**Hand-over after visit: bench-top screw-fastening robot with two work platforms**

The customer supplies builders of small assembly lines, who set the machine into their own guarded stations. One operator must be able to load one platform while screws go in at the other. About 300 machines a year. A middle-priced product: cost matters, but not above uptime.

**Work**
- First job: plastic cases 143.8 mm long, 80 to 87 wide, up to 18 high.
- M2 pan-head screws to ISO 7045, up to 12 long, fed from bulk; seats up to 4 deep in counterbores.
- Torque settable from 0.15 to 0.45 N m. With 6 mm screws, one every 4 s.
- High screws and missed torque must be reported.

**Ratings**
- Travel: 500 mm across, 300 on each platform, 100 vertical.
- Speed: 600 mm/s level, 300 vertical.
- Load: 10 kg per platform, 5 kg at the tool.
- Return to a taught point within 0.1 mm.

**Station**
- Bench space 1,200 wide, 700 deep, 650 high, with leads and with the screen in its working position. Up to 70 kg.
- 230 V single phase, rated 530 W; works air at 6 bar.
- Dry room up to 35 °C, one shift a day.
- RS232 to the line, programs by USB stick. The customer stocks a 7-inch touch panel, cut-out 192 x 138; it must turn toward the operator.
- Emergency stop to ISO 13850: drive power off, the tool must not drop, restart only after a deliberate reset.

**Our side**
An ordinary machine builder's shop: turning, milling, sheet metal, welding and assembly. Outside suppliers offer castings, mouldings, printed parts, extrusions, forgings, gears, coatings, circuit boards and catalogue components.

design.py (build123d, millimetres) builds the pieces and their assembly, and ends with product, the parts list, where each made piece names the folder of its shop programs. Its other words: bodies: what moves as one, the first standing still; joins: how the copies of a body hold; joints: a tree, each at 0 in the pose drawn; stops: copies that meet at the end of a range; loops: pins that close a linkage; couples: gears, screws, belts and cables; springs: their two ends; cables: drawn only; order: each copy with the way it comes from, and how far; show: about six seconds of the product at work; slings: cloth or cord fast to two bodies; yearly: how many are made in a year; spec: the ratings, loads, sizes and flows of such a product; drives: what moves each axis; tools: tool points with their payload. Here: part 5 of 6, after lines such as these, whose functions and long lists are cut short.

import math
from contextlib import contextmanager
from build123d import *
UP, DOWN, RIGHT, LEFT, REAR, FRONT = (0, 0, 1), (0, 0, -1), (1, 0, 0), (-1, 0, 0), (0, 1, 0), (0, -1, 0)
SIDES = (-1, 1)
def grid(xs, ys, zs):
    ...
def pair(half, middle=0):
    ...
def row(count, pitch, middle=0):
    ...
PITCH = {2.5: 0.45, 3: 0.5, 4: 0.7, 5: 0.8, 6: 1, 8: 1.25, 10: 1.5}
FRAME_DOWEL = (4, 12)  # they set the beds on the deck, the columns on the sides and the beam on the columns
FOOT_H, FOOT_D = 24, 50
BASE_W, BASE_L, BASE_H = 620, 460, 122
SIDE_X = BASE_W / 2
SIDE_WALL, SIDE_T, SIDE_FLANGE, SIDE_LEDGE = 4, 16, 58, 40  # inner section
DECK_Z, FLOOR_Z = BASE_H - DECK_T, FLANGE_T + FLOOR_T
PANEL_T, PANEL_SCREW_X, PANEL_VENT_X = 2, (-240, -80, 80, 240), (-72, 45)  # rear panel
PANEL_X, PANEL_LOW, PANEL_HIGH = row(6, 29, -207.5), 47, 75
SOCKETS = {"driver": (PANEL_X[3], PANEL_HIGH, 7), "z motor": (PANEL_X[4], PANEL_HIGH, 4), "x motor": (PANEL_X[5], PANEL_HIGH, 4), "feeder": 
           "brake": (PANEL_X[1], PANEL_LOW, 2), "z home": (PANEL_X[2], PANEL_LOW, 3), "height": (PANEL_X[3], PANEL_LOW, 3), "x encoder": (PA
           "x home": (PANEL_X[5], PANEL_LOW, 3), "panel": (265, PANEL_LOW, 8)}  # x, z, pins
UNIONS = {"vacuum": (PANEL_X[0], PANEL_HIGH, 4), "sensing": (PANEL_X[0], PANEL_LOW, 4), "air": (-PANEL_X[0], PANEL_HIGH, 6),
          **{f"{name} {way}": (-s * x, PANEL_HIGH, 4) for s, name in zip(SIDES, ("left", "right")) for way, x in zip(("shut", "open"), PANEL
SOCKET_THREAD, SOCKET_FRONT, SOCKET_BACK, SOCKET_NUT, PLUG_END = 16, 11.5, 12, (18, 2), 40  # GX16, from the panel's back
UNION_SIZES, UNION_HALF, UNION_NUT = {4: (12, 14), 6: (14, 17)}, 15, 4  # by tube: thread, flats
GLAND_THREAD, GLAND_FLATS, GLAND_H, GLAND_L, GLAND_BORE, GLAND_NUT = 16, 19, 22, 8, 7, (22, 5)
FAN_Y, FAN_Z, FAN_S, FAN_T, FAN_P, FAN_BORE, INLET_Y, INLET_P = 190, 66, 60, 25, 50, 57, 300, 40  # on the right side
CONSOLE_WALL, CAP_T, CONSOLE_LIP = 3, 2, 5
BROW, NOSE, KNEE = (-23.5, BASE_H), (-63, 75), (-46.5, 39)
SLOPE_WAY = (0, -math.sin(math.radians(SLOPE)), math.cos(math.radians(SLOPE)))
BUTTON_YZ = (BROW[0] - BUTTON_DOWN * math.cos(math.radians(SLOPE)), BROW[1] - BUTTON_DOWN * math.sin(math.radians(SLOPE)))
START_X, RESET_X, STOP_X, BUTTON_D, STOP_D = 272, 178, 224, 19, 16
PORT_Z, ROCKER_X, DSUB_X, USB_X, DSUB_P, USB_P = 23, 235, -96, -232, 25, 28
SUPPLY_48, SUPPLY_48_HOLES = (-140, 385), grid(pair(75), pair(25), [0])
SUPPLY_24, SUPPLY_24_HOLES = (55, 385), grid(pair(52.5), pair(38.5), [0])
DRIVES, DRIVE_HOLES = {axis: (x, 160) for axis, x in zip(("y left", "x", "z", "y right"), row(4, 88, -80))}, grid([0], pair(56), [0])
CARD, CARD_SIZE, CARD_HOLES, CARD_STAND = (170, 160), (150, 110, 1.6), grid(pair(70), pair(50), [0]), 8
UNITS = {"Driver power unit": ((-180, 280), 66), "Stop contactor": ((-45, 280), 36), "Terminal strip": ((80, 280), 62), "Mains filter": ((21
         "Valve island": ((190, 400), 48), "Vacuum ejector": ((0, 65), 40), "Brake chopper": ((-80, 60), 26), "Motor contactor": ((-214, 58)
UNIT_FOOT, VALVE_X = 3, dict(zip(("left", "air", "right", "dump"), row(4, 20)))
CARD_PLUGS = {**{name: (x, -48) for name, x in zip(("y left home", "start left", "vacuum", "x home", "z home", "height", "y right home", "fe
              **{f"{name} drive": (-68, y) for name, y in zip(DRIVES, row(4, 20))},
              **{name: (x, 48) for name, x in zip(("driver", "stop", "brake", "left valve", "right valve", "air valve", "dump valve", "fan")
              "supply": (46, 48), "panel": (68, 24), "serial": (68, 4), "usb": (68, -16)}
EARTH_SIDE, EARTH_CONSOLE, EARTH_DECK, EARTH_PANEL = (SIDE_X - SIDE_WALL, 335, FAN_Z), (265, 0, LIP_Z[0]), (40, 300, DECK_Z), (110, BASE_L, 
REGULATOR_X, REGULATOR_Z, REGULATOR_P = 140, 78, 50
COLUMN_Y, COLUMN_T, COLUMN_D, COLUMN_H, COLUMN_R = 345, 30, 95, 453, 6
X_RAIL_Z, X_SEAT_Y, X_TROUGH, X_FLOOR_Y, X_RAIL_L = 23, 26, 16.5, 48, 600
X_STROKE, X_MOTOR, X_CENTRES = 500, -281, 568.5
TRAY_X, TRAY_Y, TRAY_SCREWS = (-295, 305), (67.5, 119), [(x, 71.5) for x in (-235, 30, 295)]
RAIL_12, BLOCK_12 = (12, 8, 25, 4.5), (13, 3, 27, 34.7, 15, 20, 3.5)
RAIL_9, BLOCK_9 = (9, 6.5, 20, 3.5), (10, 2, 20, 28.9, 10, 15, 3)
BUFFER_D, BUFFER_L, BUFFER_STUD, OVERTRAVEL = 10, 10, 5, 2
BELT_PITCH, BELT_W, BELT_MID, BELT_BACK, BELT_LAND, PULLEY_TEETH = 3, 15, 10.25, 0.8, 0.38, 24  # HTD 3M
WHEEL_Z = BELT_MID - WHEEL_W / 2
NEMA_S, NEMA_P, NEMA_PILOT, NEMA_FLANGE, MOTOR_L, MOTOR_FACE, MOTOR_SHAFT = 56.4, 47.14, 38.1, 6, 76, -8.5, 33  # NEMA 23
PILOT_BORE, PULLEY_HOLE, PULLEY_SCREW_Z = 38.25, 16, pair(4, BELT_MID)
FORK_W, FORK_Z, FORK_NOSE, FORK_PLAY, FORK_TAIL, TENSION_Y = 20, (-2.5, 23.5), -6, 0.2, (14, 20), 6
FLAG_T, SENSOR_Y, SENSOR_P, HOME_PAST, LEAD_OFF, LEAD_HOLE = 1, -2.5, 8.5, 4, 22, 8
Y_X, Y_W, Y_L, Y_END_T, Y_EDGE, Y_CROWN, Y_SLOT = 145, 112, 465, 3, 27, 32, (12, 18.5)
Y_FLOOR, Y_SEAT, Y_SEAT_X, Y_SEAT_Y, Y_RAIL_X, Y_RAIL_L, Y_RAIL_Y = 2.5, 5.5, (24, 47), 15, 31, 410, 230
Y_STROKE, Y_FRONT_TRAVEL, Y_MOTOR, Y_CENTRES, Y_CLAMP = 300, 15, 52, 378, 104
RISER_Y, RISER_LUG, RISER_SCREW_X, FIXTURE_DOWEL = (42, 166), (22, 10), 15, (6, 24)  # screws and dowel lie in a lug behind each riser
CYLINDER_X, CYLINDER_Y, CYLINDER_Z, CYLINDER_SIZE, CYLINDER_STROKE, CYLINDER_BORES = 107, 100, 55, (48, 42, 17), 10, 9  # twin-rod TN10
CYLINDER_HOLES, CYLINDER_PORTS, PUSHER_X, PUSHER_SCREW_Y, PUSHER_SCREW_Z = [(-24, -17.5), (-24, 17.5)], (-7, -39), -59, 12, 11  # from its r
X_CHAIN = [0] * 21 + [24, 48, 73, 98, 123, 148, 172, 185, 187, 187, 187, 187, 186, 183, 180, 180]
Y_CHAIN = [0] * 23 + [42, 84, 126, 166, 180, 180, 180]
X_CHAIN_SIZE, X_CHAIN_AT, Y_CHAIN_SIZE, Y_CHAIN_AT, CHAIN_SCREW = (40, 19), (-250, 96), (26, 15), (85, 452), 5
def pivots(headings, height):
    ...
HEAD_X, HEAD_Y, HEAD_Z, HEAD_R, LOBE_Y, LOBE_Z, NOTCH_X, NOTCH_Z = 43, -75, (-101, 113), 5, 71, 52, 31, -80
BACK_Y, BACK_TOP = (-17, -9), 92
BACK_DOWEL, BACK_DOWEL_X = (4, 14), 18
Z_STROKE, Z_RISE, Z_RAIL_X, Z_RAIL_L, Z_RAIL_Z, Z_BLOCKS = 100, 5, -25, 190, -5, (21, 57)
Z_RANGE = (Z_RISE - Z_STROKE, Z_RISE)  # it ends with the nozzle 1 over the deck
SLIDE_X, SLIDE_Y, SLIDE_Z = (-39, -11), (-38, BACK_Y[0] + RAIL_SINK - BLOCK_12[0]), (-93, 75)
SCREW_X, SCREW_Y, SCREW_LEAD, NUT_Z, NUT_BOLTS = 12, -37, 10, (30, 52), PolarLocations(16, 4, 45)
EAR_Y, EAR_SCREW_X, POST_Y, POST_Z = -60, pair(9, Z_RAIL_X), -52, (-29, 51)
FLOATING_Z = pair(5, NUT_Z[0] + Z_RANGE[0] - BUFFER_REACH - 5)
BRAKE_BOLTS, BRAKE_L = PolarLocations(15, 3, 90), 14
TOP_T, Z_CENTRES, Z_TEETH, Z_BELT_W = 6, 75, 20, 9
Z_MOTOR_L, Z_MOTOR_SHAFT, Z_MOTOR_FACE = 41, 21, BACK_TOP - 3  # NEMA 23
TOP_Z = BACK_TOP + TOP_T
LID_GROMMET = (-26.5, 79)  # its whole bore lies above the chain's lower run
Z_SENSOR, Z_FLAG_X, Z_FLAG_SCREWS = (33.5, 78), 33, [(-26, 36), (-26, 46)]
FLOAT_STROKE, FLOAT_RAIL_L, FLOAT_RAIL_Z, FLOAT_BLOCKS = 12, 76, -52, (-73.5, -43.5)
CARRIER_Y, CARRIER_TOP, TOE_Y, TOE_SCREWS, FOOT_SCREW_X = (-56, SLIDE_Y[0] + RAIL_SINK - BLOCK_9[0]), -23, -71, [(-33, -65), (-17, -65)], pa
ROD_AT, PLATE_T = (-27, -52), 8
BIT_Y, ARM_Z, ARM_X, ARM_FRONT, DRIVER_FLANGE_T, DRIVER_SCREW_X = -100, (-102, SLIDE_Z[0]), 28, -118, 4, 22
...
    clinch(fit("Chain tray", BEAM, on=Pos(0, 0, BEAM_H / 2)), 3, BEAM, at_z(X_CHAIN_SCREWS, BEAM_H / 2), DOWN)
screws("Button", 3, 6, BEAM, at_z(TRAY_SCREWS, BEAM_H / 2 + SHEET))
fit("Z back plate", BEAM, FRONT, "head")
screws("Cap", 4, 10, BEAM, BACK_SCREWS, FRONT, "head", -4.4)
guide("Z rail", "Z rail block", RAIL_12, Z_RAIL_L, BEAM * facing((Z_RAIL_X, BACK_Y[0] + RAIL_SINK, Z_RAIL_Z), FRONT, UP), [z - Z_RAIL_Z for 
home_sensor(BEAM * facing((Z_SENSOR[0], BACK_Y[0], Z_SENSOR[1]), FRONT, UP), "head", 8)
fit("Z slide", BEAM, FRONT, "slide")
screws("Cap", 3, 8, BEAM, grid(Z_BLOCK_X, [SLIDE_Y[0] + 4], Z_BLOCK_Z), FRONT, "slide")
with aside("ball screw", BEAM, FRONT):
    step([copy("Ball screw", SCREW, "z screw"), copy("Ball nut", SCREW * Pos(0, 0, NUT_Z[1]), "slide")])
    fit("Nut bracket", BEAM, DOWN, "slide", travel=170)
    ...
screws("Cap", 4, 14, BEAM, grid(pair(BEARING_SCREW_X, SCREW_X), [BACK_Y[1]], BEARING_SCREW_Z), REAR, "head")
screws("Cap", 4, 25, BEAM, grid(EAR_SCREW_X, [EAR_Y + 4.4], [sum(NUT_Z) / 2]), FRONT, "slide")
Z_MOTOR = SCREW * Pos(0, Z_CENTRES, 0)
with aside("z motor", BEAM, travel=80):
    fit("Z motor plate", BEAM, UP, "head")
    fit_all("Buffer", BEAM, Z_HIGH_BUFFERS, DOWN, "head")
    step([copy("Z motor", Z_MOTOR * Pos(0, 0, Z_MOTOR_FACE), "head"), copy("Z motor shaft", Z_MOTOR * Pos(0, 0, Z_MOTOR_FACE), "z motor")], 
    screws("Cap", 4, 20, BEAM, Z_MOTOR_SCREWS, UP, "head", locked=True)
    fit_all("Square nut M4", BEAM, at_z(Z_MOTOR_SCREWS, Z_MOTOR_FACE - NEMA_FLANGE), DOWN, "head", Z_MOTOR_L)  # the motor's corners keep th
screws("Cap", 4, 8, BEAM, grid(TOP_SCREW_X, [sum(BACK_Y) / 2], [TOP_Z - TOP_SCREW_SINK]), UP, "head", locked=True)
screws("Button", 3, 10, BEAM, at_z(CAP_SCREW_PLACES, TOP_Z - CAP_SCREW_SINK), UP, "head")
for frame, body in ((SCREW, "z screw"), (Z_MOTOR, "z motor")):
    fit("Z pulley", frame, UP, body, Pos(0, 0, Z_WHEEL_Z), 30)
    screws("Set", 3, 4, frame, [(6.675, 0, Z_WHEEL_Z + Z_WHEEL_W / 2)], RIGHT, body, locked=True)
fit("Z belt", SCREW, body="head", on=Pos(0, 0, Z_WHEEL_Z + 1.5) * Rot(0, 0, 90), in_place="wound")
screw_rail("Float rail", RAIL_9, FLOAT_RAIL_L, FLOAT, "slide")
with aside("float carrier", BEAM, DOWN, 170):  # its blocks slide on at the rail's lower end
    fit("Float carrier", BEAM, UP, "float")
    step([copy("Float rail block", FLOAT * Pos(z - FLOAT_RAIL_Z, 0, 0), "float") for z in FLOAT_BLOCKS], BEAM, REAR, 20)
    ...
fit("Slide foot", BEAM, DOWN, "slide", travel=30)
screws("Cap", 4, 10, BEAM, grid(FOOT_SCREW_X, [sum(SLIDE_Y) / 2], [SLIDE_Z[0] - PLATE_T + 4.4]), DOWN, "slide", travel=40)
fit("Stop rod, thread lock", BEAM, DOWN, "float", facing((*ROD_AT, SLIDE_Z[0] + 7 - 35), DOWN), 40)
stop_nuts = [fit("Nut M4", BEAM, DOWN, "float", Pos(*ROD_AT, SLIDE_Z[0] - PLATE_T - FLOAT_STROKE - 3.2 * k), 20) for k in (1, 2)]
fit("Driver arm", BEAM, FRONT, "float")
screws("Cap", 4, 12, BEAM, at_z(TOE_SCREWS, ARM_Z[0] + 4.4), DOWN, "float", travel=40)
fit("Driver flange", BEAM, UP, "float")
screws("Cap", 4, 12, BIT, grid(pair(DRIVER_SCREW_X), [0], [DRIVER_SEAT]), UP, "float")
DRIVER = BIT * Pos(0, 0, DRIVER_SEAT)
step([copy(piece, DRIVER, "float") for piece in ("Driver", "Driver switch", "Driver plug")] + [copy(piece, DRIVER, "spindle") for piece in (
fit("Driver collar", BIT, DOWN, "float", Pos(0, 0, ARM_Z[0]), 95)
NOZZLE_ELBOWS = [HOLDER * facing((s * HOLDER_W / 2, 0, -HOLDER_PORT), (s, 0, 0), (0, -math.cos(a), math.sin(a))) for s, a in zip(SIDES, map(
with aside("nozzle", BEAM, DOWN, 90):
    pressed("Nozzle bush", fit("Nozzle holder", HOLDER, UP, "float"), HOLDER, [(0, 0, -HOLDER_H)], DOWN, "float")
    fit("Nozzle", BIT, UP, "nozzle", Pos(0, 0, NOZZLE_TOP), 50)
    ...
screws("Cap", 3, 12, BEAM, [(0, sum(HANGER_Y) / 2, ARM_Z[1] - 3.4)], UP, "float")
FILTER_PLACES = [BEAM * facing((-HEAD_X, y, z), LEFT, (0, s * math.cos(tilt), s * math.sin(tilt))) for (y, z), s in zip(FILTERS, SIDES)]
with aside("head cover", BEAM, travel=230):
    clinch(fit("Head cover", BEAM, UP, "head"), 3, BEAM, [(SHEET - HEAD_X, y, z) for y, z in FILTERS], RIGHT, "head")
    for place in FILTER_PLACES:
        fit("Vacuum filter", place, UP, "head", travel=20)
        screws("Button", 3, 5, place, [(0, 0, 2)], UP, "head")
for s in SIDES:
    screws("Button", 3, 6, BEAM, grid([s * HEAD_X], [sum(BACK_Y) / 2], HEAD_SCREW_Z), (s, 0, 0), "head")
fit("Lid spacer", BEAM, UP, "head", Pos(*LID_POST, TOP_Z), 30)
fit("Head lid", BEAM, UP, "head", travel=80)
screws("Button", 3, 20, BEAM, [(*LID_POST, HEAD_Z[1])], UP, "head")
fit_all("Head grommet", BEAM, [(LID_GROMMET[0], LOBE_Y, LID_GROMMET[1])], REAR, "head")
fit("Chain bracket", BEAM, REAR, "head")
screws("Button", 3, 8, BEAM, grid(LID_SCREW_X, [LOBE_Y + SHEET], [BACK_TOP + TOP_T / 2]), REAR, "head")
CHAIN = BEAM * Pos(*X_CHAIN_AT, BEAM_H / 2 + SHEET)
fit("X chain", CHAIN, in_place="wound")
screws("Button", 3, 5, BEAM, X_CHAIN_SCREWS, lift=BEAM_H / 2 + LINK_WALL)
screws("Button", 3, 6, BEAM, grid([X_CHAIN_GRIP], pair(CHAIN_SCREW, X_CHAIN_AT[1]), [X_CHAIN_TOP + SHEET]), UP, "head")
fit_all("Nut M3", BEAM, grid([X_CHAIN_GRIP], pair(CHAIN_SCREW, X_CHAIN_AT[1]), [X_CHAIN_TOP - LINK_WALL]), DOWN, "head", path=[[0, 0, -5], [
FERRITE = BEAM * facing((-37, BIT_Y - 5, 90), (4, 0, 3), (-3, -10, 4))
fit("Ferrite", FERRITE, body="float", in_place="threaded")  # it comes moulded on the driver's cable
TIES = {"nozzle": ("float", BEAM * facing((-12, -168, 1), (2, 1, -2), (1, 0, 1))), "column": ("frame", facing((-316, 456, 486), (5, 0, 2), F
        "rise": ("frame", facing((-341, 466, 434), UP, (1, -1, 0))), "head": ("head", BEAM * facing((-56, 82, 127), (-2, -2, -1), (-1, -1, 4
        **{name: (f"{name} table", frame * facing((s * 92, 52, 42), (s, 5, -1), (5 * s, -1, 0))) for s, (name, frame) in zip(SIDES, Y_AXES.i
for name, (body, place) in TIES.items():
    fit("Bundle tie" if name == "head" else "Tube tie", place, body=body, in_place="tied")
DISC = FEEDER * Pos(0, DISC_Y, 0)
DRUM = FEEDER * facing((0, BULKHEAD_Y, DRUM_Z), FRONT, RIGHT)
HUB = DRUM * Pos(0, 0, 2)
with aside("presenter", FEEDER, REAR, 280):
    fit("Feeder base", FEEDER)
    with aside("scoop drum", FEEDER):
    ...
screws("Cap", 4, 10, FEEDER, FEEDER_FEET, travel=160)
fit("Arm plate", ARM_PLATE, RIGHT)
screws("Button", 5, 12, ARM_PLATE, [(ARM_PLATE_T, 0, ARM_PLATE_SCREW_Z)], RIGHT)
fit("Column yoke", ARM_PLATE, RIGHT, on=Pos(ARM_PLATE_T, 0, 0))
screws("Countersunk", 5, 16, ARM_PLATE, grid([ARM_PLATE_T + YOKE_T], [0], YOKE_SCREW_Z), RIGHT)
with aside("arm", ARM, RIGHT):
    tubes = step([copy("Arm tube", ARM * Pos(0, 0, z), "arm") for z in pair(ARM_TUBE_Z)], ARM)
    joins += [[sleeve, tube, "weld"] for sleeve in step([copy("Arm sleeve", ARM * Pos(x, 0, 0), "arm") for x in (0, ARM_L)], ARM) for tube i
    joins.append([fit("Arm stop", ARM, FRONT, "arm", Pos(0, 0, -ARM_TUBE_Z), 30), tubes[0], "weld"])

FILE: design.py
def pivot(frame, body):
    step([copy("Friction washer", frame * Pos(0, 0, z), body) for z in (-YOKE_Z, ARM_HALF)], frame, REAR if body == "frame" else RIGHT, 40)
    screws("Cap", 8, 120, frame, [(0, 0, YOKE_Z + YOKE_T)], UP, body)
    fit_all("Pivot nut", frame, [(0, 0, -YOKE_Z - YOKE_T)], DOWN, body)


pivot(ARM, "frame")
with aside("screen", SCREEN, FRONT):
    fit("Screen housing", SCREEN, UP, "screen")
    gland(SCREEN, HOUSING_GLAND, HOUSING_WALL, "screen")
    joins.append([*step([copy("Display", SCREEN, "screen"), copy("Touch panel", SCREEN, "screen")], SCREEN, FRONT, 60), "glue"])  # one bought unit
    for s in SIDES:
        flip = Rot(0, 180 * (s < 0), 0)
        fit("Panel clamp", SCREEN, (s, 0, 0), "screen", flip * Pos(PANEL_SIDE, 0, 0), 50)
        screws("Cap", 3, 8, SCREEN, [(s * (PANEL_SIDE + 3), y, z) for y, z in PANEL_CLAMP_SCREWS], (s, 0, 0), "screen", travel=40)
        fit("Screen cap", SCREEN, (s, 0, 0), "screen", flip * Pos(HOUSING_X, 0, 0), 30)
        screws("Cap", 3, 16, SCREEN, [(s * (HOUSING_X + HOUSING_CAP - 3), y, z) for y, z in HOUSING_PORTS], (s, 0, 0), "screen")
    fit("Screen yoke", SCREEN, REAR, "screen", Pos(SCREEN_YOKE_X, HOUSING_Y[1], ARM_MID - SCREEN_Z) * Rot(0, 0, 90))
    screws("Countersunk", 5, 10, SCREEN, grid([SCREEN_YOKE_X], [HOUSING_Y[1] + YOKE_T], [ARM_MID - SCREEN_Z + z for z in YOKE_SCREW_Z]), REAR, "screen")
pivot(SWIVEL, "screen")

# ---- 12 Plugs
for name, (_, _, pins) in SOCKETS.items():
    fit(f"Cable plug {pins}", port(name), travel=30)


# ======================================================================== Pieces
ALU, PROFILE, STEEL, STAINLESS, ACETAL = "aluminium 6061-T6", "aluminium 6063-T6", "steel DC01", "stainless steel 304", "acetal (POM)"
SILVER, WHITE, BLACK = "#d3d6dc paint", "#eef0f1 paint", "#1d1d20 paint"


def thread(male, d, start, way, length, pitch=None):
    return {"male": male, "d": d, "pitch": pitch or PITCH[d], "from": list(start), "to": list(Vector(start) + Vector(way) * length)}


def threads(d, points, way, length, pitch=None):
    return [thread(False, d, p, way, length, pitch) for p in points]


def made(material, finish, *names, **words):
    return {name: {"folder": name.lower().replace(" ", "_"), "material": material, "finish": finish, **words} for name in names}


def bought(name, material, finish, grams=None, **words):
    return {"bought": name, "material": material, "finish": finish, **({"grams": grams} if grams else {}), **words}


def rail_set(axis, size, block_size, length, per_mm, block_grams):
    name = f"profile rail and carriages miniature {size[0]}, standard, {length} long"
    return {f"{axis} rail": bought(name, "bearing steel", "ground steel", round(per_mm * length)),
            f"{axis} rail block": bought(name, "bearing steel", "ground steel", block_grams, threads=threads(3, block_threads(block_size), DOWN, block_size[6]))}


def socket_set(pins):
    name = f"circular connector GX16, {pins} pins, keyed, 5 A 125 V"
    return {f"Panel socket {pins}": bought(f"{name}, panel socket", "zinc alloy", "nickel", 9, threads=[thread(True, SOCKET_THREAD, (0, 0, 0), UP, SOCKET_FRONT, 1)]),
            f"Cable plug {pins}": bought(f"{name}, cable plug with clamp", "zinc alloy", "nickel", 16, threads=threads(SOCKET_THREAD, [(0, 0, 4.5)], UP, SOCKET_FRONT - 4.5, 1))}


def union_set(tube):
    name, m = f"one-touch bulkhead union for {tube} mm tube, M{UNION_SIZES[tube][0]} x 1, 10 bar", UNION_SIZES[tube][0]
    return {f"Bulkhead union {tube}": bought(name, "brass", "nickel", threads=[thread(True, m, (0, 0, 0), DOWN, UNION_HALF - 3, 1)]),
            f"Union nut {tube}": bought(name, "brass", "nickel", threads=threads(m, [(0, 0, 0)], UP, UNION_NUT, 1))}


def button_set(kind, name, ring_finish):
    return {kind: bought(name, STAINLESS, "chrome", 14, threads=[thread(True, BUTTON_D, (0, 0, 0), DOWN, 14, 1)]), f"{kind} cap": bought(name, STAINLESS, "chrome", 2),
            f"{kind} ring": bought(name, "PC", ring_finish, 0.5), f"{kind} nut": bought(name, "brass", "chrome", 3, threads=threads(BUTTON_D, [(0, 0, 0)], UP, 3, 1))}


AXIS_MOTOR = "closed-loop NEMA stepper motor 23, 56 x 76, D shaft 8 x 33, 1.9 N m, 3 A, with 1000-line encoder"
Z_MOTOR_NAME = "NEMA stepper motor 23, 56 x 41, D shaft 6.35, 0.6 N m, 2.8 A"
DISC_MOTOR = "NEMA stepper motor 11, 28 x 32, D shaft 5 at both ends, 0.06 N m"
DRUM_MOTOR = "flat gear motor 42 mm, 24 V 3 W, 15 rpm, 0.4 N m"
BALL_SCREW = "ball screw and nut 12 x 10, thread 155 long, 3.9 kN"
BRAKE = "spring-applied brake 0.32 N m, 24 V 5 W, bore 6, 38 x 14"
DRIVER_NAME = "electric screwdriver with brushless gear motor 30 V 48 W, 1000 rpm, clutch 0.1 to 0.55 N m, with torque-reached output and PH0 bit, shank 4"
CYLINDER_NAME = "twin-rod air cylinder, bore 10, stroke 10, 7 bar"
STOP_NAME = "LA16 mushroom emergency stop switch, latching, 2 NC, 3 A"
ROCKER_NAME = "KCD4 mains rocker switch with red lamp, double pole, 16 A 250 V"
TOUCH_PANEL = "7-inch touch panel 800 x 480, 24 V 7 W, RS232, with panel clamps"
ELBOW = "PL4-M5 miniature one-touch elbow fitting, 10 bar"
IDLER = "timing idler pulley HTD 3M, 24 teeth, 15 mm belt, 16.5 between flanges, with two 625 bearings and sleeve, bore 5"
GLAND = "cable gland M16 x 1.5, nylon, cable 4.5 to 10 mm"
THRUST = "angular contact ball bearing 708, 8 x 22 x 7, matched back to back"
STANDARD = {"Cap": "ISO4762", "Button": "ISO7380", "Countersunk": "ISO10642", "Set": "ISO4026"}
PINS = {"Idler pin": (5, round(FORK_Z[1] - FORK_Z[0])), "Frame dowel": FRAME_DOWEL, "Fixture dowel": FIXTURE_DOWEL, "Carriage dowel": BACK_DOWEL, "Bracket dowel": HANGER_DOWEL}
SCREWS = {name: (name.split()[0], float(size[0]) if "." in size[0] else int(size[0]), int(size[1])) for name in places if " screw M" in name for size in [name.split(",")[0].split(" M")[1].split("x")]}

pieces = {
    **made(PROFILE, SILVER, "Left side", "Right side", "Console", "Left column", "Right column", "Beam", "Beam cover", "Y bed", "Y cover", "Saddle", "Screen housing"),
    **made(ALU, SILVER, "Deck", "Column cap", "Y front plate", "Y rear plate", "Screen cap"),
    **made(ALU, "aluminium", "Cross member", "Pulley bridge", "Y stop", "Idler fork", "Belt clamp", "Table", "Riser", "Left fixture plate", "Right fixture plate", "Left cylinder bracket",
           "Right cylinder bracket", "X carriage", "Z back plate", "Z slide", "Nut bracket", "Fixed bearing block", "Floating bearing block", "Z motor plate", "Slide foot",
           "Driver arm", "Driver flange", "Nozzle bracket", "Feeder base", "Feeder tie", "Feeder corner", "Disc block", "Rail gate", "Rail core", "Disc vane"),
    **made(ALU, "aluminium", "Float carrier", threads=threads(4, [(*ROD_AT, SLIDE_Z[0])], UP, 7.5)),
    **made(ALU, "aluminium", "Nozzle holder", threads=threads(CAP_THREAD, [(0, 0, 0)], DOWN, 5.5, CAP_PITCH)),
    **made("stainless steel 303", "stainless steel", "Holder cap", threads=[thread(True, CAP_THREAD, (0, 0, -CAP_SHANK), UP, 6, CAP_PITCH)]),
    **made("stainless steel 303", "stainless steel", "Nozzle", "Index disc"),
    **made(STAINLESS, "stainless steel", "Console cap", "Belt keeper", "Z flag", "Feeder nose", "Feeder front", "Feeder back", "Face plate", "Rail strip"),
    **made("galvanised steel DX51D", "zinc steel", "Front floor", "Floor", "Bulkhead"),
    **made(STEEL, SILVER, "Rear panel", "Chain tray"),
    **made(STEEL, WHITE, "Head cover", "Head lid", "Chain bracket"),
    **made(STEEL, BLACK, "Feeder side"),
    **made("mild steel S235", BLACK, "Arm plate", "Column yoke", "Screen yoke", "Arm tube", "Arm sleeve", "Arm stop"),
    **made(ACETAL, "#f4f4f2 plastic", "Nest", "Front block", "Rear block", "Side block", "Pusher", "Spring guide"),
    **made("acrylic", "#55565c plastic", "Feeder lid"),
    **made("PA12", "dark grey plastic", "Hopper", "Scoop drum", "Brush rocker"),
    **made("spring steel", "steel", "Float spring", "Nozzle spring"),
    **made("FR4", "green", "Motion card"),
    **{name: {"bought": f"{STANDARD[kind]} M{m}x{length}", **({"finish": "stainless steel"} if kind == "Button" else {})} for name, (kind, m, length) in SCREWS.items()},
    "Nut M3": {"bought": "ISO4032 M3"}, "Nut M4": {"bought": "ISO4032 M4"}, "Pivot nut": {"bought": "ISO7040 M8"}, "Friction washer": {"bought": "NYLON M8"},
    "Insert M3": {"bought": "INSERT M3x5"}, "Insert M4": {"bought": "INSERT M4x8"},
    "Clinch nut M3": {"bought": "CLINCH M3"}, "Clinch nut M4": {"bought": "CLINCH M4"},
    "Port plug": bought("screw plug M5 x 4 with thread sealant", "steel", "blackened steel", threads=[thread(True, 5, (0, 0, 0), DOWN, 4)]),
    "Spring post, thread lock": {"bought": f"ROD M4x{POST_Z[1] - POST_Z[0]}"}, "Stop rod, thread lock": {"bought": "ROD M4x35"},
    **{name: {"bought": f"ISO2338 {d}x{length}"} for name, (d, length) in PINS.items()},
    "Pulley bearing inner ring": {"bought": "BEARING 688"}, "Pulley bearing outer ring": {"bought": "BEARING 688"},
    "Floating bearing inner ring": {"bought": "BEARING 626"}, "Floating bearing outer ring": {"bought": "BEARING 626"},
    "Thrust bearing inner ring": bought(THRUST, "bearing steel", "ground steel", 4), "Thrust bearing outer ring": bought(THRUST, "bearing steel", "ground steel", 8),
    "Circlip": bought("external circlip DIN 471, 6 x 0.7", "spring steel", "blackened steel", flexible=True),
    "Nozzle bush": bought("flanged composite bush 6 x 8 x 8, flange 12", "steel", "tin"), "Bit bush": bought("flanged plain bush 4 x 5.5 x 6, flange 9.5, plastic", "PA6", "dark grey plastic"),
    "Brush axle": bought("round standoff M3 x 60, 6 across, female at both ends", "stainless steel 303", "stainless steel", threads=threads(3, [(0, 0, 0)], UP, 8) + threads(3, [(0, 0, AXLE_L)], DOWN, 8)),
    "Lock nut": bought("bearing lock nut M8 x 1, thread lock", "steel", "blackened steel", 4, threads=threads(8, [(0, 0, 0)], UP, 5, 1)),
    "Lid spacer": bought("aluminium spacer 3.2 x 6 x 13.5", "aluminium", "aluminium"),
    "Disc post": bought("hexagon standoff M4 x 50, male and female", "brass", "nickel", threads=[thread(True, 4, (0, 0, 0), DOWN, 8), thread(False, 4, (0, 0, DISC_BLOCK[2][0] - FEEDER_BASE), DOWN, 8)]),
    "Square nut M4": bought("square nut DIN 562 M4", "steel", "zinc steel", 0.7, threads=threads(4, [(0, 0, 0)], UP, SQUARE_NUT[1])),
    "Slot nut": bought("T-slot nut for profile, slot 8, M8, steel", "steel", "zinc steel", 13, threads=threads(8, [(0, 0, -6.4)], UP, 7.6)),
    "Slot strip": bought("cover strip for slot 8, cut to length", "PVC", "#b4bcc6 plastic"),
    "Hole plug": bought("rubber hole plug 14, flat", "rubber", "black rubber"), "Lead bush": bought("rubber cable bush 8 x 4 x 8.5", "rubber", "black rubber"),
    "Head grommet": bought("rubber grommet 25 x 21 x 1.5", "rubber", "black rubber"),
    "Cable gland M16": bought(GLAND, "PA6", "black plastic", threads=[thread(True, GLAND_THREAD, (0, 0, 0), DOWN, GLAND_L, 1.5)]),
    "Gland nut M16": bought(GLAND, "PA6", "black plastic", threads=threads(GLAND_THREAD, [(0, 0, 0)], UP, GLAND_NUT[1], 1.5)),
    **{name: entry for _, _, pins in SOCKETS.values() for name, entry in socket_set(pins).items()}, **union_set(4), **union_set(6),
    "Socket nut": bought("panel nut M16 x 1 of a GX16 socket", "brass", "nickel", threads=threads(SOCKET_THREAD, [(0, 0, 0)], UP, SOCKET_NUT[1], 1)),
    "Foot": bought("machine foot 50, M10 stud, with rubber sole", "steel", "chrome", 150, threads=[thread(True, 10, (0, 0, FOOT_H), UP, 7)]),
    "Buffer": bought("polyurethane rubber buffer 10 x 10, 90 Shore A, M3 stud", "polyurethane rubber", "black rubber", 1.5, threads=[thread(True, 3, (0, 0, 0), DOWN, BUFFER_STUD)]),
    "Buffer post": bought("hexagon standoff M3 x 20, male and female", "steel", "zinc steel", threads=[thread(True, 3, (0, 0, 0), DOWN, 6), thread(False, 3, (0, 0, Y_POST_L), DOWN, 6)]),
    "Card standoff": bought("hexagon standoff M3 x 8, male and female", "brass", "brass", threads=[thread(True, 3, (0, 0, 0), DOWN, 6), thread(False, 3, (0, 0, CARD_STAND), DOWN, 6)]),
    "Jack post": bought("D-sub jack post M3 x 7.5", "brass", "nickel", threads=[thread(True, 3, (0, 0, 0), DOWN, 7.5)]),
    **rail_set("Y", RAIL_12, BLOCK_12, Y_RAIL_L, 0.65, 34), **rail_set("X", RAIL_12, BLOCK_12, X_RAIL_L, 0.65, 34), **rail_set("Z", RAIL_12, BLOCK_12, Z_RAIL_L, 0.65, 34),
    **rail_set("Float", RAIL_9, BLOCK_9, FLOAT_RAIL_L, 0.38, 16),
    "Axis motor": bought(AXIS_MOTOR, "laminated steel", "black paint", 1220), "Axis motor shaft": bought(AXIS_MOTOR, "steel", "ground steel"),
    "Z motor": bought(Z_MOTOR_NAME, "laminated steel", "black paint", 460), "Z motor shaft": bought(Z_MOTOR_NAME, "steel", "ground steel"),

    "Disc motor": bought(DISC_MOTOR, "laminated steel", "black paint", 105, threads=threads(2.5, grid(pair(DISC_MOTOR_P / 2), pair(DISC_MOTOR_P / 2), [0]), DOWN, 4)),
    "Disc motor shaft": bought(DISC_MOTOR, "steel", "ground steel"),
    "Drum motor": bought(DRUM_MOTOR, "steel", "zinc steel", 110, threads=threads(3, grid(pair(DRUM_MOTOR_P / 2), [0], [0]), DOWN, 6)), "Drum motor shaft": bought(DRUM_MOTOR, "steel", "ground steel", 6),
    "Motor pulley": bought("timing pulley HTD 3M, 24 teeth, 15 mm belt, 16.5 between flanges, bore 8", "aluminium", "aluminium", threads=threads(4, [(4, 0, z - WHEEL_Z) for z in PULLEY_SCREW_Z], RIGHT, 5.5)),
    "Idler pulley": bought(IDLER, "aluminium", "aluminium", 22), "Idler sleeve": bought(IDLER, "steel", "steel"),
    "Z pulley": bought("timing pulley HTD 3M, 20 teeth, 9 mm belt, bore 6.35", "aluminium", "aluminium", threads=threads(3, [(3.175, 0, Z_WHEEL_W / 2)], RIGHT, 4.6)),
    "X belt": bought("timing belt HTD 3M, 15 wide, steel cords, endless without a joint, 1209 long", "TPU", "black rubber", 50, flexible=True),
    "Y belt": bought("timing belt HTD 3M, 15 wide, steel cords, endless without a joint, 828 long", "TPU", "black rubber", 35, flexible=True),
    "Z belt": bought("timing belt HTD 3M, 9 wide, endless, 210 long", "rubber", "black rubber", 5, flexible=True),
    "Ball screw": bought(BALL_SCREW, "bearing steel", "bright steel", threads=[thread(True, 8, (0, 0, BACK_TOP - 1), UP, TOP_T + 1, 1)]), "Ball nut": bought(BALL_SCREW, "bearing steel", "grey steel"),
    "Brake": bought(BRAKE, "steel", "zinc steel", 80), "Brake disc": bought(BRAKE, "steel", "black steel", 8),
    "Home sensor": bought("slotted photo sensor, home switch, 5 mm gap, 24 V NPN", "PBT", "black plastic", 3),
    "Height sensor": bought("slotted photo sensor, flat, 5 mm gap, 24 V NPN", "PBT", "black plastic", 3),
    "Ready sensor": bought("light barrier head, screw ready, 24 V", "PBT", "black plastic", 1),
    "Driver": bought(DRIVER_NAME, "ABS", "#e4ead9 plastic", 380, threads=[thread(True, DRIVER_NOSE, (0, 0, ARM_Z[0] + 2 - DRIVER_SEAT), DOWN, COLLAR_H + 1, 1)]),
    "Driver switch": bought(DRIVER_NAME, "ABS", "#22282c plastic", 1), "Driver plug": bought(DRIVER_NAME, "PVC", "#8d9098 plastic", 15),
    "Driver collar": bought(DRIVER_NAME, "aluminium", "#e8b064 paint", 8, threads=threads(DRIVER_NOSE, [(0, 0, 0)], DOWN, COLLAR_H - 0.6, 1)),
    "Driver spindle": bought(DRIVER_NAME, "steel", "steel"), "Bit": bought(DRIVER_NAME, "tool steel", "blackened steel", 6),
    "Air elbow": bought(ELBOW, "PBT", "#2a2a2c plastic", 4, threads=[thread(True, 5, (0, 0, 0), DOWN, 3.5)]), "Air elbow collar": bought(ELBOW, "acetal", "#2456e0 plastic", 0.3),
    "Vacuum filter": bought("in-line vacuum filter, 4 mm tube, with clip", "PC", "#d9dadb plastic", 7),
    "Clamp cylinder": bought(CYLINDER_NAME, "aluminium", "aluminium", 80, threads=[thread(False, 5, (x, s * CYLINDER_SIZE[1] / 2, CYLINDER_SIZE[2] / 2), (0, -s, 0), 4.5) for x in CYLINDER_PORTS for s in SIDES]),
    "Clamp cylinder rods": bought(CYLINDER_NAME, "steel", "steel", 30, threads=threads(3, grid([PUSHER_X], pair(PUSHER_SCREW_Y), [PUSHER_SCREW_Z]), RIGHT, 7)),
    "X chain": bought("cable drag chain 15 x 36, pitch 20, R 38, 37 links with end brackets", "PA6", "#1b1b1e plastic", flexible=True),
    "Tube tie": bought("nylon cable tie, 2.5 wide, cut off round two tubes", "nylon", "#f4f4f2 plastic", 0.2), "Bundle tie": bought("nylon cable tie, 2.5 wide, cut off round a cable and two tubes", "nylon", "#f4f4f2 plastic", 0.3),
    "Ferrite": bought("ferrite bead moulded on the driver's cable, 16 x 34", "ferrite", "#8d9098 plastic", 16),
    "Y chain": bought("cable drag chain 12 x 22, pitch 20, R 28, 30 links with end brackets", "PA6", "#1b1b1e plastic", flexible=True),
    "Vibrator": bought("miniature linear vibrator 24 V 4 W", "steel", "zinc steel", 210, threads=threads(4, grid([0], pair(10), [FEEDER_BASE]), UP, 9) + threads(3, grid(pair(8), [0], [VIBRATOR_TOP]), DOWN, 7)),
    "Brush": bought("strip brush 14, nylon bristles", "PA6", "#2c4a66 plastic", threads=threads(3, [(BRUSH_T / 2, y, z) for y, z in BRUSH_SCREWS], LEFT, BRUSH_T)),
    "Feeder keypad": bought("feeder controller 24 V with self-adhesive keypad and counter", "PC", "#3f74c4 plastic", 25),
    "Lid knob": bought("knob 14, M4 stud", "PA6", "black plastic", threads=[thread(True, 4, (0, 0, 0), DOWN, 10)]),
    "Touch panel": bought(TOUCH_PANEL, "ABS", "#3a3840 plastic", 470, threads=[thread(False, 3, (s * PANEL_SIDE, y, z), (-s, 0, 0), 7) for s in SIDES for y, z in PANEL_CLAMP_SCREWS]),
    "Display": bought(TOUCH_PANEL, "glass", "#cfe0d2 plastic", 35), "Panel clamp": bought(TOUCH_PANEL, "ABS", "black plastic", 8),
    **button_set("Start button", "panel push button 19 mm, momentary, flush, green ring lit 24 V", "#2fe0a8 plastic"),
    **button_set("Reset button", "panel push button 19 mm, momentary, flush, 2 NO", "chrome"),
    "Stop button": bought(STOP_NAME, "PA6", "#f0b418 plastic", 16, threads=[thread(True, STOP_D, (0, 0, 0), DOWN, 13, 1)]), "Stop button cap": bought(STOP_NAME, "PA6", "#d01828 plastic", 6),
    "Stop button nut": bought(STOP_NAME, "PA6", "black plastic", 1, threads=threads(STOP_D, [(0, 0, 0)], UP, 3, 1)),
    "Mains switch": bought(ROCKER_NAME, "PA6", "black plastic", 9), "Mains switch rocker": bought(ROCKER_NAME, "PC", "#d81c14 plastic", 3),
    "Serial socket": bought("D-sub socket DE-9, RS232", "steel", "#56648c paint", 8, threads=threads(3, grid(pair(DSUB_P / 2), [0], [-CONSOLE_WALL]), DOWN, 5)),
    "USB socket": bought("USB A panel socket", "PVC", "nickel", 9, threads=threads(3, grid(pair(USB_P / 2), [0], [-CONSOLE_WALL]), DOWN, 5)),
    "Motor supply": bought("enclosed power supply 48 V 350 W, 7.3 A, 215 x 115 x 30", "aluminium", "aluminium", 760, threads=threads(4, SUPPLY_48_HOLES, UP, 4)),
    "Logic supply": bought("enclosed power supply 24 V 108 W, 4.5 A, 129 x 97 x 30", "aluminium", "aluminium", 340, threads=threads(3, SUPPLY_24_HOLES, UP, 4)),
    "Stepper drive": bought("closed-loop stepper drive 24 to 70 V, 6 A peak, step and direction", "aluminium", "black paint", 280),
    "Z drive": bought("stepper drive 24 to 70 V, 4.2 A peak, step and direction, with stall alarm", "aluminium", "black paint", 260),
    "Brake chopper": bought("shunt regulator, clamps at 53 V, 50 W, 400 W peak, with its resistor", "aluminium", "black paint", 130),
    "Driver power unit": bought("screwdriver power supply 230 V to 30 V 70 W, with start input and torque-reached output", "ABS", "dark grey plastic", 450),
    "Stop contactor": bought("mini contactor, 4 NO and a mirror contact, 9 A 400 V AC, 16 A 60 V DC, makes 110 A, coil 24 V DC 3 W with suppressor", "PA6", "dark grey plastic", 225),
    "Motor contactor": bought("mini contactor, 4 NO, 16 A 60 V DC, makes 110 A, coil 24 V DC 3 W, with capacitor off-delay device 0.2 to 0.5 s", "PA6", "dark grey plastic", 260),
    "Terminal strip": bought("barrier terminal strip, 12 ways, 15 A 600 V", "PA6", "black plastic", 90),
    "Mains filter": bought("mains filter 250 V 6 A", "steel", "nickel", 160),
    "Valve island": bought("manifold with three pneumatic solenoid valves 5/2 and a 3/2 dump valve in its supply, 24 V DC 3 W each", "aluminium", "aluminium", 680),
    "Vacuum ejector": bought("vacuum ejector with vacuum switch, 24 V", "aluminium", "aluminium", 120),
    "Filter regulator": bought("air filter-regulator G1/4 with gauge, bracket, inlet plug and hose fitting, 0.5 to 8.5 bar", "aluminium", "dark grey paint", 260),
    "Fan": bought("axial fan 60 x 60 x 25 with closed corners, 24 V 2 W, 38 m3/h", "PBT", "black plastic", 64),
    "Fan guard": bought("wire finger guard 60", "steel", "chrome"),
    "Mains inlet": bought("IEC appliance inlet C14, 10 A, with fuse 4 A, screwed", "PA6", "black plastic", 18),
    "Toothed washer": bought("toothed lock washer DIN 6798 A, M4", "spring steel", "zinc steel"),
    "Earth tag": bought("ring terminal M4, protective earth", "copper", "tin"),
}

# ======================================================================== Joints and drives
joints, couples, drives = [], [], []


def joint(name, kind, on, moves, frame, way, travel=None, point=(0, 0, 0), **words):
    joints.append({"name": name, "type": kind, "on": on, "moves": moves, "at": at(frame, point), "axis": way_in(frame, way), **({"range": list(travel)} if travel else {}), **words})


for axis, (frame, centres, clamp) in BELTS.items():
    parts = drive_parts[axis]
    carriage, travel = ("head", pair(X_STROKE / 2)) if axis == "x" else (f"{axis[2:]} table", Y_RANGE)
    joint(axis, "slide", "frame", carriage, frame, RIGHT, travel, (clamp, 0, 18))
    joint(f"{axis} motor", "hinge", "frame", f"{axis} motor", frame, UP)
    joint(f"{axis} idler", "hinge", "frame", f"{axis} idler", frame, UP, point=(centres, 0, BELT_MID))
    couples += [{"follows": f"{axis} motor", "drive": axis, "ratio": -360 / (PULLEY_TEETH * BELT_PITCH), "between": [parts["pulley"], parts["clamp"]], "belt": parts["belt"]},
                {"follows": f"{axis} idler", "drive": f"{axis} motor", "between": [parts["idler"], parts["pulley"]], "belt": parts["belt"]}]
    # half of the 1.9 N m holding torque lasts, on a pulley of 11.5 mm radius
    drives.append({"joint": axis, "by": [parts["motor"], parts["shaft"]], "rated": 80, "peak": 150, "speed": 600})
# nothing latches Z: the controller limits it over the presenter and the tables, and the whole stroke is free at the ends of X
joint("z", "slide", "head", "slide", BEAM, UP, Z_RANGE, (Z_RAIL_X, SLIDE_Y[1], sum(Z_BLOCKS) / 2), after={"x": X_STROKE / 2})
joint("z screw", "hinge", "head", "z screw", SCREW, UP, point=(0, 0, BACK_TOP - 7))
joint("z motor", "hinge", "head", "z motor", Z_MOTOR, UP, point=(0, 0, Z_MOTOR_FACE))
joint("float", "slide", "slide", "float", BEAM, UP, (0, FLOAT_STROKE), (Z_RAIL_X, CARRIER_Y[1], sum(FLOAT_BLOCKS) / 2), holds_by="load")
joint("nozzle", "slide", "float", "nozzle", BIT, UP, (0, NOZZLE_STROKE), (0, 0, NOZZLE_TOP), holds_by="load")
joint("spindle", "hinge", "float", "spindle", DRIVER, DOWN)
joint("disc", "hinge", "frame", "disc", DISC, UP, point=(0, 0, DISC_BLOCK[2][0]))
joint("drum", "hinge", "frame", "drum", DRUM, UP)
joint("brush", "hinge", "frame", "brush", FEEDER, REAR, point=(0, sum(AXLE_Y) / 2, AXLE_Z))
loops = [{"between": ["brush", "drum"], "type": "slot", "at": at(HUB, (0, -CAM_THROW, CAM_SCREW)), "axis": list(REAR), "along": list(UP)}]
couples += [{"follows": "z screw", "drive": "z", "ratio": -360 / SCREW_LEAD, "between": ["Ball screw-1", "Ball nut-1"], "unit": True},
            {"follows": "z motor", "drive": "z screw", "between": ["Z pulley-2", "Z pulley-1"], "belt": "Z belt-1"}]
drives += [{"joint": "z", "by": ["Z motor-1", "Z motor shaft-1"], "rated": 115, "peak": 280, "speed": 300, "brake": True},  # a third of 0.6 N m on a lead of 10
           {"joint": "spindle", "by": ["Driver-1", "Driver spindle-1"], "rated": 0.35, "peak": 0.55, "speed": 6000},
           {"joint": "disc", "by": ["Disc motor-1", "Disc motor shaft-1"], "rated": 0.03, "peak": 0.06, "speed": 360},
           {"joint": "drum", "by": ["Drum motor-1", "Drum motor shaft-1"], "rated": 0.4, "peak": 0.8, "speed": 90}]
for s, (name, frame) in zip(SIDES, Y_AXES.items()):
    joint(f"{name} clamp", "slide", f"{name} table", f"{name} clamp", frame, (-s, 0, 0), (0, CYLINDER_STROKE), (s * (CYLINDER_X - 30), CYLINDER_Y, CYLINDER_Z + CYLINDER_SIZE[2] / 2))
    drives.append({"joint": f"{name} clamp", "by": cylinders[name], "rated": 60, "peak": 78, "speed": 100})  # two 10 mm bores at 4 and 5 bar
for name, frame in KEYS.items():  # springs inside the buttons return them, and the stop button latches until it is turned
    joint(name, "slide", "frame", name, frame, DOWN, (0, 4 if name == "stop" else 2), holds_by="hand")
joint("arm", "hinge", "frame", "arm", ARM, UP, ARM_RANGE, holds_by=["Friction washer-1", "Arm sleeve-1"])
joint("screen", "hinge", "arm", "screen", SWIVEL, UP, (-2, 211), holds_by=["Friction washer-3", "Arm sleeve-2"])

# ======================================================================== Cables and tubes
# Rails
#   230 V, 2.4 A: fused inlet > filter > rocker > terminal strip > logic supply and motor supply; and > stop contactor > driver power unit.
#   Earth: inlet > screw on the right side > screw on the floor > screws on the console, deck and rear panel.
#   48 V, 7.3 A: motor supply > motor contactor > brake chopper, which burns what the axes feed back above 53 V > four stepper drives (3 A a phase, 0.75 mm2).
#   30 V, 2.3 A: driver power unit > screwdriver (grey cable, with its torque-reached line).
#   24 V, 4.5 A: logic supply > motion card > sensors, lamps, fan, touch panel. 5 V and 3.3 V are made on the card.
#   24 V SAFE, 1.3 A: card > stop contactor > card > Z brake, the four valves and the presenter.
#   Air, 4 to 5 bar: filter-regulator > dump valve > valves > the two clamps, and the ejector > filter > nozzle; a second tube leads back to the vacuum switch.
# Loads and signals
#   X and both Y motors: each on its own drive, by a motor cable and an encoder cable; the Z motor by a motor cable. Step, direction, enable and alarm from the card's drive plugs.
#   Z brake: card output "brake". Valves: outputs "left valve", "right valve", "air valve" and "dump valve". Fan: plug "fan".
#   Home sensors, height sensor, vacuum switch, presenter ready: the card's inputs of those names, three cores each. Start and reset buttons: two wires, and a third for a lit ring.
#   Stop button: both its contacts lie in the stop contactor's coil. Its poles cut the driver's mains, SAFE and the motor contactor's coil: the brake falls, the presenter
#   stands, and the dump valve vents the clamps. The fourth pole holds the coil, so only the reset button's second contact draws it in again. The mirror contact reports to plug "stop".
#   On that report the card brakes X and Y and halts Z. The motor contactor's off-delay device holds it for 0.2 to 0.5 s; then it cuts the 48 V behind the supply.
#   Presenter: its controller drives the disc motor, drum motor and vibrator, and reads the two ready sensors and the disc's home sensor.
GREY, DARK, TUBE, EARTH, BLUE = "#9a9da5 plastic", "black rubber", "#dcdde2 plastic", "#9ac832 plastic", "#2456e0 plastic"
cables = []


def hung(body, frame, points):
    """A free run through the points."""
    return [[body, at(frame, p), None] for p in points]


def laid(body, frame, corners, d):
    """Straight runs, with bends of four diameters at the corners."""
    corners = [Vector(c) for c in corners]
    legs = [b - a for a, b in zip(corners, corners[1:])]
    room = [leg.length * (0.95 if k in (0, len(legs) - 1) else 0.48) for k, leg in enumerate(legs)]
    stops = [(corners[0], legs[0])]
    for k, (a, b) in enumerate(zip(legs, legs[1:])):
        back = min(4 * d * math.tan(math.radians(a.get_angle(b) / 2)) + 1, room[k], room[k + 1])
        stops += [(corners[k + 1] - a.normalized() * back, a), (corners[k + 1] + b.normalized() * back, b)]
    return [[body, at(frame, p), way_in(frame, way.normalized())] for p, way in [*stops, (corners[-1], legs[-1])]]


def aimed(body, frame, point, way):
    return [[body, at(frame, point), way_in(frame, way)]]


def tied(name, u, v=0):
    return [stop for z in pair(TIE_W / 2) for stop in aimed(*TIES[name], (u, v, z), UP)]


def cable(d, finish, *runs):
    stops = [stop for run in runs for stop in run]
    for before, stop, after in zip([stops[0], *stops], stops, [*stops[1:], stops[-1]]):
        if stop[2] is None:
            ways = [Vector(b[1]) - Vector(a[1]) for a, b in ((before, stop), (stop, after)) if a is not b]
            stop[2] = list(sum((way.normalized() for way in ways), Vector()).normalized())
    cables.append({"d": d, "finish": finish, "through": stops})


def indoors(d, start, end, lane, level=None):
    """Under the deck, along the lane at y. An end is its lead-in, from the terminal; a corner with no z lies at the level."""
    level = level or 72 + 2 * (len(cables) % 5)
    start, end = [[(*c, level)[:3] for c in lead] for lead in (start, end)]
    turns = [(x, lane, level) for x, y, _ in (start[-1], end[-1]) if abs(y - lane) > 8 * d and abs(start[-1][0] - end[-1][0]) > 8 * d]
    return laid("frame", BASE, [*start, *turns, *end[::-1]], d)


def wire(d, finish, start, end, lane):
    cable(d, finish, indoors(d, start, end, lane))


def leads(start, end, lane, colours=("red", "black"), spread=1):
    """Single wires side by side, at the plugs' pitch; spread: 0 if they meet at the end."""
    for u, colour in zip(row(len(colours), 2.5), colours):
        wire(1.8, f"{colour} plastic", [(c[0] + u, *c[1:]) for c in start], [(c[0] + u * spread, *c[1:]) for c in end], lane + u)


def terminal(middle, x, y, height):
    return [(middle[0] + x, middle[1] + y, FLOOR_Z + height), (middle[0] + x, middle[1] + y)]


def on_unit(name, x, y, height):
    return terminal(UNITS[name][0], x, y, height)


def plug(name):
    return terminal(CARD, *CARD_PLUGS[name], CARD_STAND + CARD_SIZE[2])


def on_drive(axis, y):
    return terminal(DRIVES[axis], 32, y, 24)


def outdoors(d, finish, start, name):
    """The lead from a terminal to a socket or union of the rear panel. Returns the first stops of the lead that is plugged in outside."""
    x, z, _ = {**SOCKETS, **UNIONS}[name]
    inside, outside = (-SOCKET_BACK, (16, PLUG_END)) if name in SOCKETS else (PANEL_T - 3, (PANEL_T + 3, PANEL_T + UNION_HALF + 1))
    rise = [(x + 14 * (x < 0), BASE_L - 76)] if z == PANEL_LOW else []
    cable(d, finish, indoors(d, start, [(x, BASE_L + inside, z), (x, BASE_L - 36, z), *rise], REAR_LANE + len(cables) % 4 * 5, PANEL_HIGH))
    return [stop for far in outside for stop in aimed("frame", port(name), (0, 0, far), UP)]


def upward(d, finish, start, name):
    """The same, where the outer lead turns up; the lower row passes behind the upper, and what is plugged in far from the left column leans toward it."""
    x, z, _ = {**SOCKETS, **UNIONS}[name]
    reach, way = 28 if z == PANEL_HIGH else 42, Vector(-3 * (-200 < x < -100), 0, 1).normalized()
    end = PLUG_END if name in SOCKETS else UNION_HALF
    return [*outdoors(d, finish, start, name), *aimed("frame", BASE, Vector(x, BASE_L + end + reach, z) + way * reach, way)]


def in_chain(body, frame, headings, size, across_, outward, leave=0):
    """Along a drag chain from its fixed end; leave: the links at its moving end that the cable doesn't pass."""
    points, straight = pivots(headings, size[1]), headings.count(0)
    run = []
    for k in [0, *range(straight - 1, len(points) - leave)]:
        a = math.radians((headings[max(k - 1, 0)] + headings[min(k, len(headings) - 1)]) / 2)
        place = (points[k][0] + outward * math.sin(a), across_, points[k][1] - outward * math.cos(a))
        run += aimed(body if a > math.pi / 2 else "frame", frame, place, (math.cos(a), 0, math.sin(a)))
    return run


def to_head(d, finish, start, name, u, v, across_, outward, leave=0, in_ties=None):
    """Out of the base, up behind the left column, and through the X chain. in_ties: a tube's side in the column's ties."""
    x, y, top = -SIDE_X - 9 + u * 0.8, BASE_L + 12 + v, FOOT_H + COLUMN_H
    frame = lambda *points: hung("frame", Location(), points)
    bend = [*tied("rise", in_ties), *tied("column", in_ties)] if in_ties else frame((x, y - 2, top - 38), (x, y - 16, top + 4 - outward))
    return [*upward(d, finish, start, name), *frame((x + 34, y + 32, 250), (x + 8, y + 4, top - 110)), *bend,
            *frame((TRAY_X[0], COLUMN_Y + X_CHAIN_AT[1] + across_ + 1, top + 12 - outward)), *in_chain("head", CHAIN, X_CHAIN, X_CHAIN_SIZE, across_, outward, leave)]


def into_head(across_, u, v):
    """Down out of the X chain, and through the grommet of the head's lid."""
    x, z = LID_GROMMET[0] + u, LID_GROMMET[1] + v
    return [*hung("head", BEAM, [(-8, X_CHAIN_AT[1] + across_ / 2 + 4, 120), (x + 4, LOBE_Y + 26 + v, z + 14)]), *aimed("head", BEAM, (x, LOBE_Y + 3, z), FRONT)]


FRONT_LANE, MIDDLE_LANE, REAR_LANE = 92, 228, 340
# ---- Mains and supplies
ways = [on_unit("Terminal strip", x, 0, 12) for x in row(12, 9.2)]
rocker = [[(ROCKER_X + x, KNEE[0] + 22, PORT_Z + 8.6), (ROCKER_X + x, KNEE[0] + 22, 62), (ROCKER_X + x, 34)] for x in (0, 10)]
inlet_back = SIDE_X - 24
cable(5, DARK, laid("frame", BASE, [(inlet_back, INLET_Y - 6, FAN_Z + 4), *[(*c, FAN_Z + 4)[:3] for c in on_unit("Mains filter", 18, 10, 38)[::-1]]], 5))
tail = lambda tag, reach=14: [tuple(tag[0]), tuple(tag[0] + tag[1] * reach)]
cable(3, EARTH, laid("frame", BASE, [(inlet_back, INLET_Y, FAN_Z + 8), (268, INLET_Y, FAN_Z + 8), (268, EARTH_SIDE[1], FAN_Z + 30), *tail(side_tags[0])[::-1]], 3))
cable(3, EARTH, laid("frame", BASE, [*tail(side_tags[1]), (278, EARTH_SIDE[1], 36), *tail(floor_tags[0])[::-1]], 3))
for near, far in zip(floor_tags[1:], frame_tags):
    lead = tail(far, 24)
    wire(3, EARTH, [*tail(near, 10), tail(near, 10)[1][:2]], [*lead, (lead[1][0], min(max(lead[1][1], 34), BASE_L - 30))], REAR_LANE - 14)
wire(5, DARK, on_unit("Mains filter", -18, -10, 38), rocker[0], MIDDLE_LANE)
wire(5, DARK, rocker[1], ways[11], MIDDLE_LANE - 8)
wire(5, DARK, ways[9], terminal(SUPPLY_24, 56, -28.5, 20), REAR_LANE)
wire(5, DARK, ways[3], terminal(SUPPLY_48, 99, -28.5, 20), REAR_LANE)
poles = {name: [on_unit("Stop contactor", x, y, 36) for x in (23, -23)] for name, y in zip(("card", "coil", "delay", "mains"), row(4, 12))}
motor_pole = [on_unit("Motor contactor", x, 0, 36) for x in (23, -23)]
wire(5, DARK, ways[0], poles["mains"][0], 280)
wire(5, DARK, poles["mains"][1], on_unit("Driver power unit", 35, 0, 38), 280)
wire(5, "red plastic", terminal(SUPPLY_24, 56, 19, 20), plug("supply"), REAR_LANE - 20)
wire(5, "red plastic", terminal(SUPPLY_48, 99, 19, 20), motor_pole[0], REAR_LANE)
bus = [on_unit("Brake chopper", x, 20, 38) for x in row(5, 7)]
wire(5, "red plastic", motor_pole[1], bus[2], MIDDLE_LANE)
for k, (axis, tap) in enumerate(zip(DRIVES, bus[:2] + bus[3:])):
    wire(4, "red plastic", tap, on_drive(axis, 38), FRONT_LANE + 24 + 5 * k)
    wire(4, GREY, plug(f"{axis} drive"), on_drive(axis, -32), FRONT_LANE + 20)

# ---- Console, fan and valves
for name, x, length in (("start left", -START_X, 21), ("start right", START_X, 21), ("reset", RESET_X, 21), ("stop", STOP_X, 32)):
    lead = [*[tuple(Vector(x, *BUTTON_YZ) - Vector(SLOPE_WAY) * z) for z in (length, length + 18)], (x, 34)]
    if name in ("stop", "reset"):
        wire(4, DARK, lead, poles["coil"][name == "reset"], MIDDLE_LANE)  # two cores in a sheath
    if name != "stop":
        leads(lead, plug(name), FRONT_LANE, ("white", "black") if name == "reset" else ("red", "white", "black"))
for name, x in (("serial", DSUB_X), ("usb", USB_X)):
    wire(3, GREY, [(x, KNEE[0] + 16, PORT_Z), (x, -16, PORT_Z), (x, -16, 58), (x, 34)], plug(name), FRONT_LANE + 5)
wire(3, GREY, plug("stop"), poles["card"][1], MIDDLE_LANE)
wire(3, GREY, plug("driver"), on_unit("Driver power unit", 0, 0, 38), MIDDLE_LANE + 4)
wire(3, GREY, plug("vacuum"), on_unit("Vacuum ejector", -6, 0, 50), FRONT_LANE)
leads(plug("fan"), [(SIDE_X - SIDE_WALL - FAN_T, FAN_Y + 29), (250, FAN_Y + 29)], MIDDLE_LANE, spread=0)
for name, x in VALVE_X.items():
    leads(plug(f"{name} valve"), on_unit("Valve island", x, -46, 54), REAR_LANE - 30)
island = UNITS["Valve island"][0]
air_x, outlet = UNIONS["air"][0], (BASE_L + PANEL_T + 33, REGULATOR_Z + 12)
cable(6, BLUE, laid("frame", BASE, [(REGULATOR_X + 32, *outlet), (196, *outlet), (214, BASE_L + 80, PANEL_HIGH), (air_x, BASE_L + 80, PANEL_HIGH), (air_x, BASE_L + PANEL_T + 3, PANEL_HIGH)], 6))
cable(6, BLUE, laid("frame", BASE, [(air_x, BASE_L + PANEL_T - 3, PANEL_HIGH), (air_x, island[1], PANEL_HIGH), (air_x, island[1], FLOOR_Z + 10), (island[0] + 42, island[1], FLOOR_Z + 10)], 6))
wire(4, TUBE, on_unit("Valve island", VALVE_X["air"], -20, 49), on_unit("Vacuum ejector", 26, 0, 28), REAR_LANE - 36)

# ---- Y axes and clamps
for s, (name, frame) in zip(SIDES, Y_AXES.items()):
    axis, table, x = f"y {name}", f"{name} table", s * Y_X
    wire(6, DARK, on_drive(axis, 26), [(x - 12, Y_MOTOR + NEMA_S / 2), (x - 12, 130)], 130)
    wire(4, DARK, on_drive(axis, 0), [(x + 12, Y_MOTOR + 17, 29), (x + 12, FRONT_LANE, 29), (x + 12, FRONT_LANE)], FRONT_LANE)
    lead_x, lead_z = x - SENSOR_Y, BASE_H + Y_FLOOR + 1.6
    wire(2.5, GREY, plug(f"{axis} home"), [(lead_x, Y_HOME + 12, lead_z), (lead_x, Y_HOME + LEAD_OFF, lead_z), (lead_x, Y_HOME + LEAD_OFF)], FRONT_LANE + 18)
    chain = frame * Pos(s * Y_CHAIN_AT[0], Y_CHAIN_AT[1], 0) * Rot(0, 0, -90)
    bights = ([(104, 82, 36), (124, 108, 38), (133, 126, 48)], [(98, 82, 35), (122, 104, 42), (130, 122, 60), (108, 133, 75)])
    for k, (way, place, loop) in enumerate(zip(("shut", "open"), clamp_elbows[name], bights)):
        u = s * (2.5 - 5 * k)
        middle = (UNIONS[f"{name} {way}"][0] - x + s * Y_CHAIN_AT[0] + u) / 2
        cable(4, TUBE, outdoors(4, TUBE, on_unit("Valve island", VALVE_X[name], 20 * k - 15, 49), f"{name} {way}"),
              aimed("frame", frame, (middle, BASE_L + 47, -20), UP), aimed("frame", frame, (s * Y_CHAIN_AT[0] + u, BASE_L + 20, Y_CHAIN_SIZE[1] / 2), FRONT),
              in_chain(table, chain, Y_CHAIN, Y_CHAIN_SIZE, u, 0, 2), tied(name, -pair(2)[k]), hung(table, frame, [(s * a, b, c) for a, b, c in loop]),
              aimed(table, place, (ELBOW_REACH + 1, 0, ELBOW_H), LEFT), aimed(table, place, (ELBOW_REACH - 10, 0, ELBOW_H), LEFT))

# ---- X axis
for d, finish, start, name, u, v, end in (
        (6, DARK, on_drive("x", 26), "x motor", -4, 3, [(X_MOTOR, 122, -NEMA_S / 2)]), (4, DARK, on_drive("x", 0), "x encoder", -5, -3.5, [(X_MOTOR, 142, -17)]),
        (2.5, GREY, plug("x home"), "x home", 5, -4,
         [(X_HOME + LEAD_OFF, 125, -60), (X_HOME + LEAD_OFF, 125, SENSOR_Y), (X_HOME + LEAD_OFF, X_FLOOR_Y - 1.6, SENSOR_Y), (X_HOME + 12, X_FLOOR_Y - 1.6, SENSOR_Y)])):
    cable(d, finish, upward(d, finish, start, name),
          laid("frame", BEAM, [(X_MOTOR + u + 5, 142 + v, -170), (X_MOTOR + u + 5, end[0][1], -110), *end], d))

# ---- Head: motor, brake and sensors
cable(6, GREY, to_head(6, GREY, on_drive("z", 26), "z motor", 3, 4, -12, -4, 2), into_head(-12, -4, 0), hung("head", BEAM, [(-27, 48, LID_GROMMET[1]), (SCREW_X - NEMA_S / 2, 30, LID_GROMMET[1])]))
side, front, brake, levels = HEAD_X - 6, HEAD_Y + 8, FLOATING_Z[0] - BRAKE_L / 2, row(3, 3.5, TOP_Z + 7.5)
for k, (name, end) in enumerate((("brake", [(side, front, levels[0]), (side, front, brake), (side, SCREW_Y - 14, brake), (SCREW_X + 18, SCREW_Y - 6, brake)]),
                                 ("z home", [(side - 4, front + 4, levels[1]), (side - 4, front + 4, 84), (Z_SENSOR[0], BACK_Y[0] - 8, 86), (Z_SENSOR[0], BACK_Y[0] - 3, 86)]), ("height", []))):
    x, z = -35 + 4 * k, levels[k]
    way = laid("head", BEAM, [(x + 4, 55, LID_GROMMET[1] + 6), (x, 20, z), (x, front + 4 * (k == 1), z), *(end or [(x, front, 12)])], 3)
    loop = [] if end else [*hung("slide", BEAM, [(-16, front, -4), (-5, front, 12), (-5, front, 62), (-15, POST_Y - 2, 78)]), *aimed("slide", HEIGHT, (0, 10, 7), DOWN)]
    cable(3, GREY, to_head(3, GREY, plug(name), name, 6.5 - abs(k - 1), 4 * k - 4, 4 * k, -4, 2), into_head(4 * k, 3, 4 * k - 4), way, loop)

# ---- Head: the driver's cable, the vacuum tube and the sensing tube
# between filters and tie both tubes bow forward, with the length for the whole of Z
cable(6, GREY, to_head(6, GREY, on_unit("Driver power unit", -35, 0, 38), "driver", 0, 5, -13, 3.5),
      tied("head", 2.3), hung("head", BEAM, [(-84, 62, 114), (-105, 45, 95), (-115, 15, 72), (-112, -33, 55)]), hung("float", BEAM, [(-100, -77, 49), (-77, -99, 58)]),
      aimed("float", FERRITE, (0, 0, -17), UP), aimed("float", FERRITE, (0, 0, 17), UP), aimed("float", DRIVER, (-9, -2, DRIVER_L + 56), (0.9, 0.1, -0.4)), aimed("float", DRIVER, (0, 0, DRIVER_L + 42), DOWN),
      aimed("float", DRIVER, (0, 0, DRIVER_L), DOWN))

for name, start, u, v, across_, lie, place, end, before, after, nozzle in (
        ("vacuum", on_unit("Vacuum ejector", 12, 0, 28), -5, -2, 15, -2, FILTER_PLACES[0], -26, [(-64, 48, 96)],
         [(-55, -88, 56), (-83, -160, 50), (-74, -193, 36), (-43, -189, 19), (0, -160, -41), (-7, -165, -91), (-16, -150, -136)], NOZZLE_ELBOWS[0]),
        ("sensing", on_unit("Vacuum ejector", -22, 0, 50), -1, -5, 10.5, 2, FILTER_PLACES[1], 26, [(-56, 40, 106)],
         [(-52, -88, 65), (-82, -162, 59), (-72, -195, 44), (-41, -190, 26), (19, -156, -55), (18, -150, -104)], NOZZLE_ELBOWS[1])):
    inward = RIGHT if end < 0 else LEFT
    cable(4, TUBE, to_head(4, TUBE, start, name, u, v, across_, 3.5, in_ties=lie), tied("head", -2.4, -lie), hung("head", BEAM, before), aimed("head", place, (end, *FILTER_AXIS), inward), aimed("head", place, (end / 2, *FILTER_AXIS), inward))
    cable(4, TUBE, aimed("head", place, (-end / 2, *FILTER_AXIS), inward), aimed("head", place, (-end, *FILTER_AXIS), inward), hung("head", BEAM, after[:2]), hung("float", BEAM, after[2:4]), tied("nozzle", lie), hung("float", BEAM, after[4:]),
          aimed("float", nozzle, (ELBOW_REACH + 1, 0, ELBOW_H), LEFT), aimed("float", nozzle, (ELBOW_REACH - 10, 0, ELBOW_H), LEFT))

# ---- Presenter
controller = KEYPAD_AT[1] - 8.5
cable(5, DARK, upward(5, DARK, plug("feeder"), "feeder"),
      laid("frame", FEEDER, [(0, FEEDER_L + 72, FEEDER_GLAND_Z), (0, 162, FEEDER_GLAND_Z), (46, 158, 18), (46, 77, 18), (46, 77, controller)], 5))
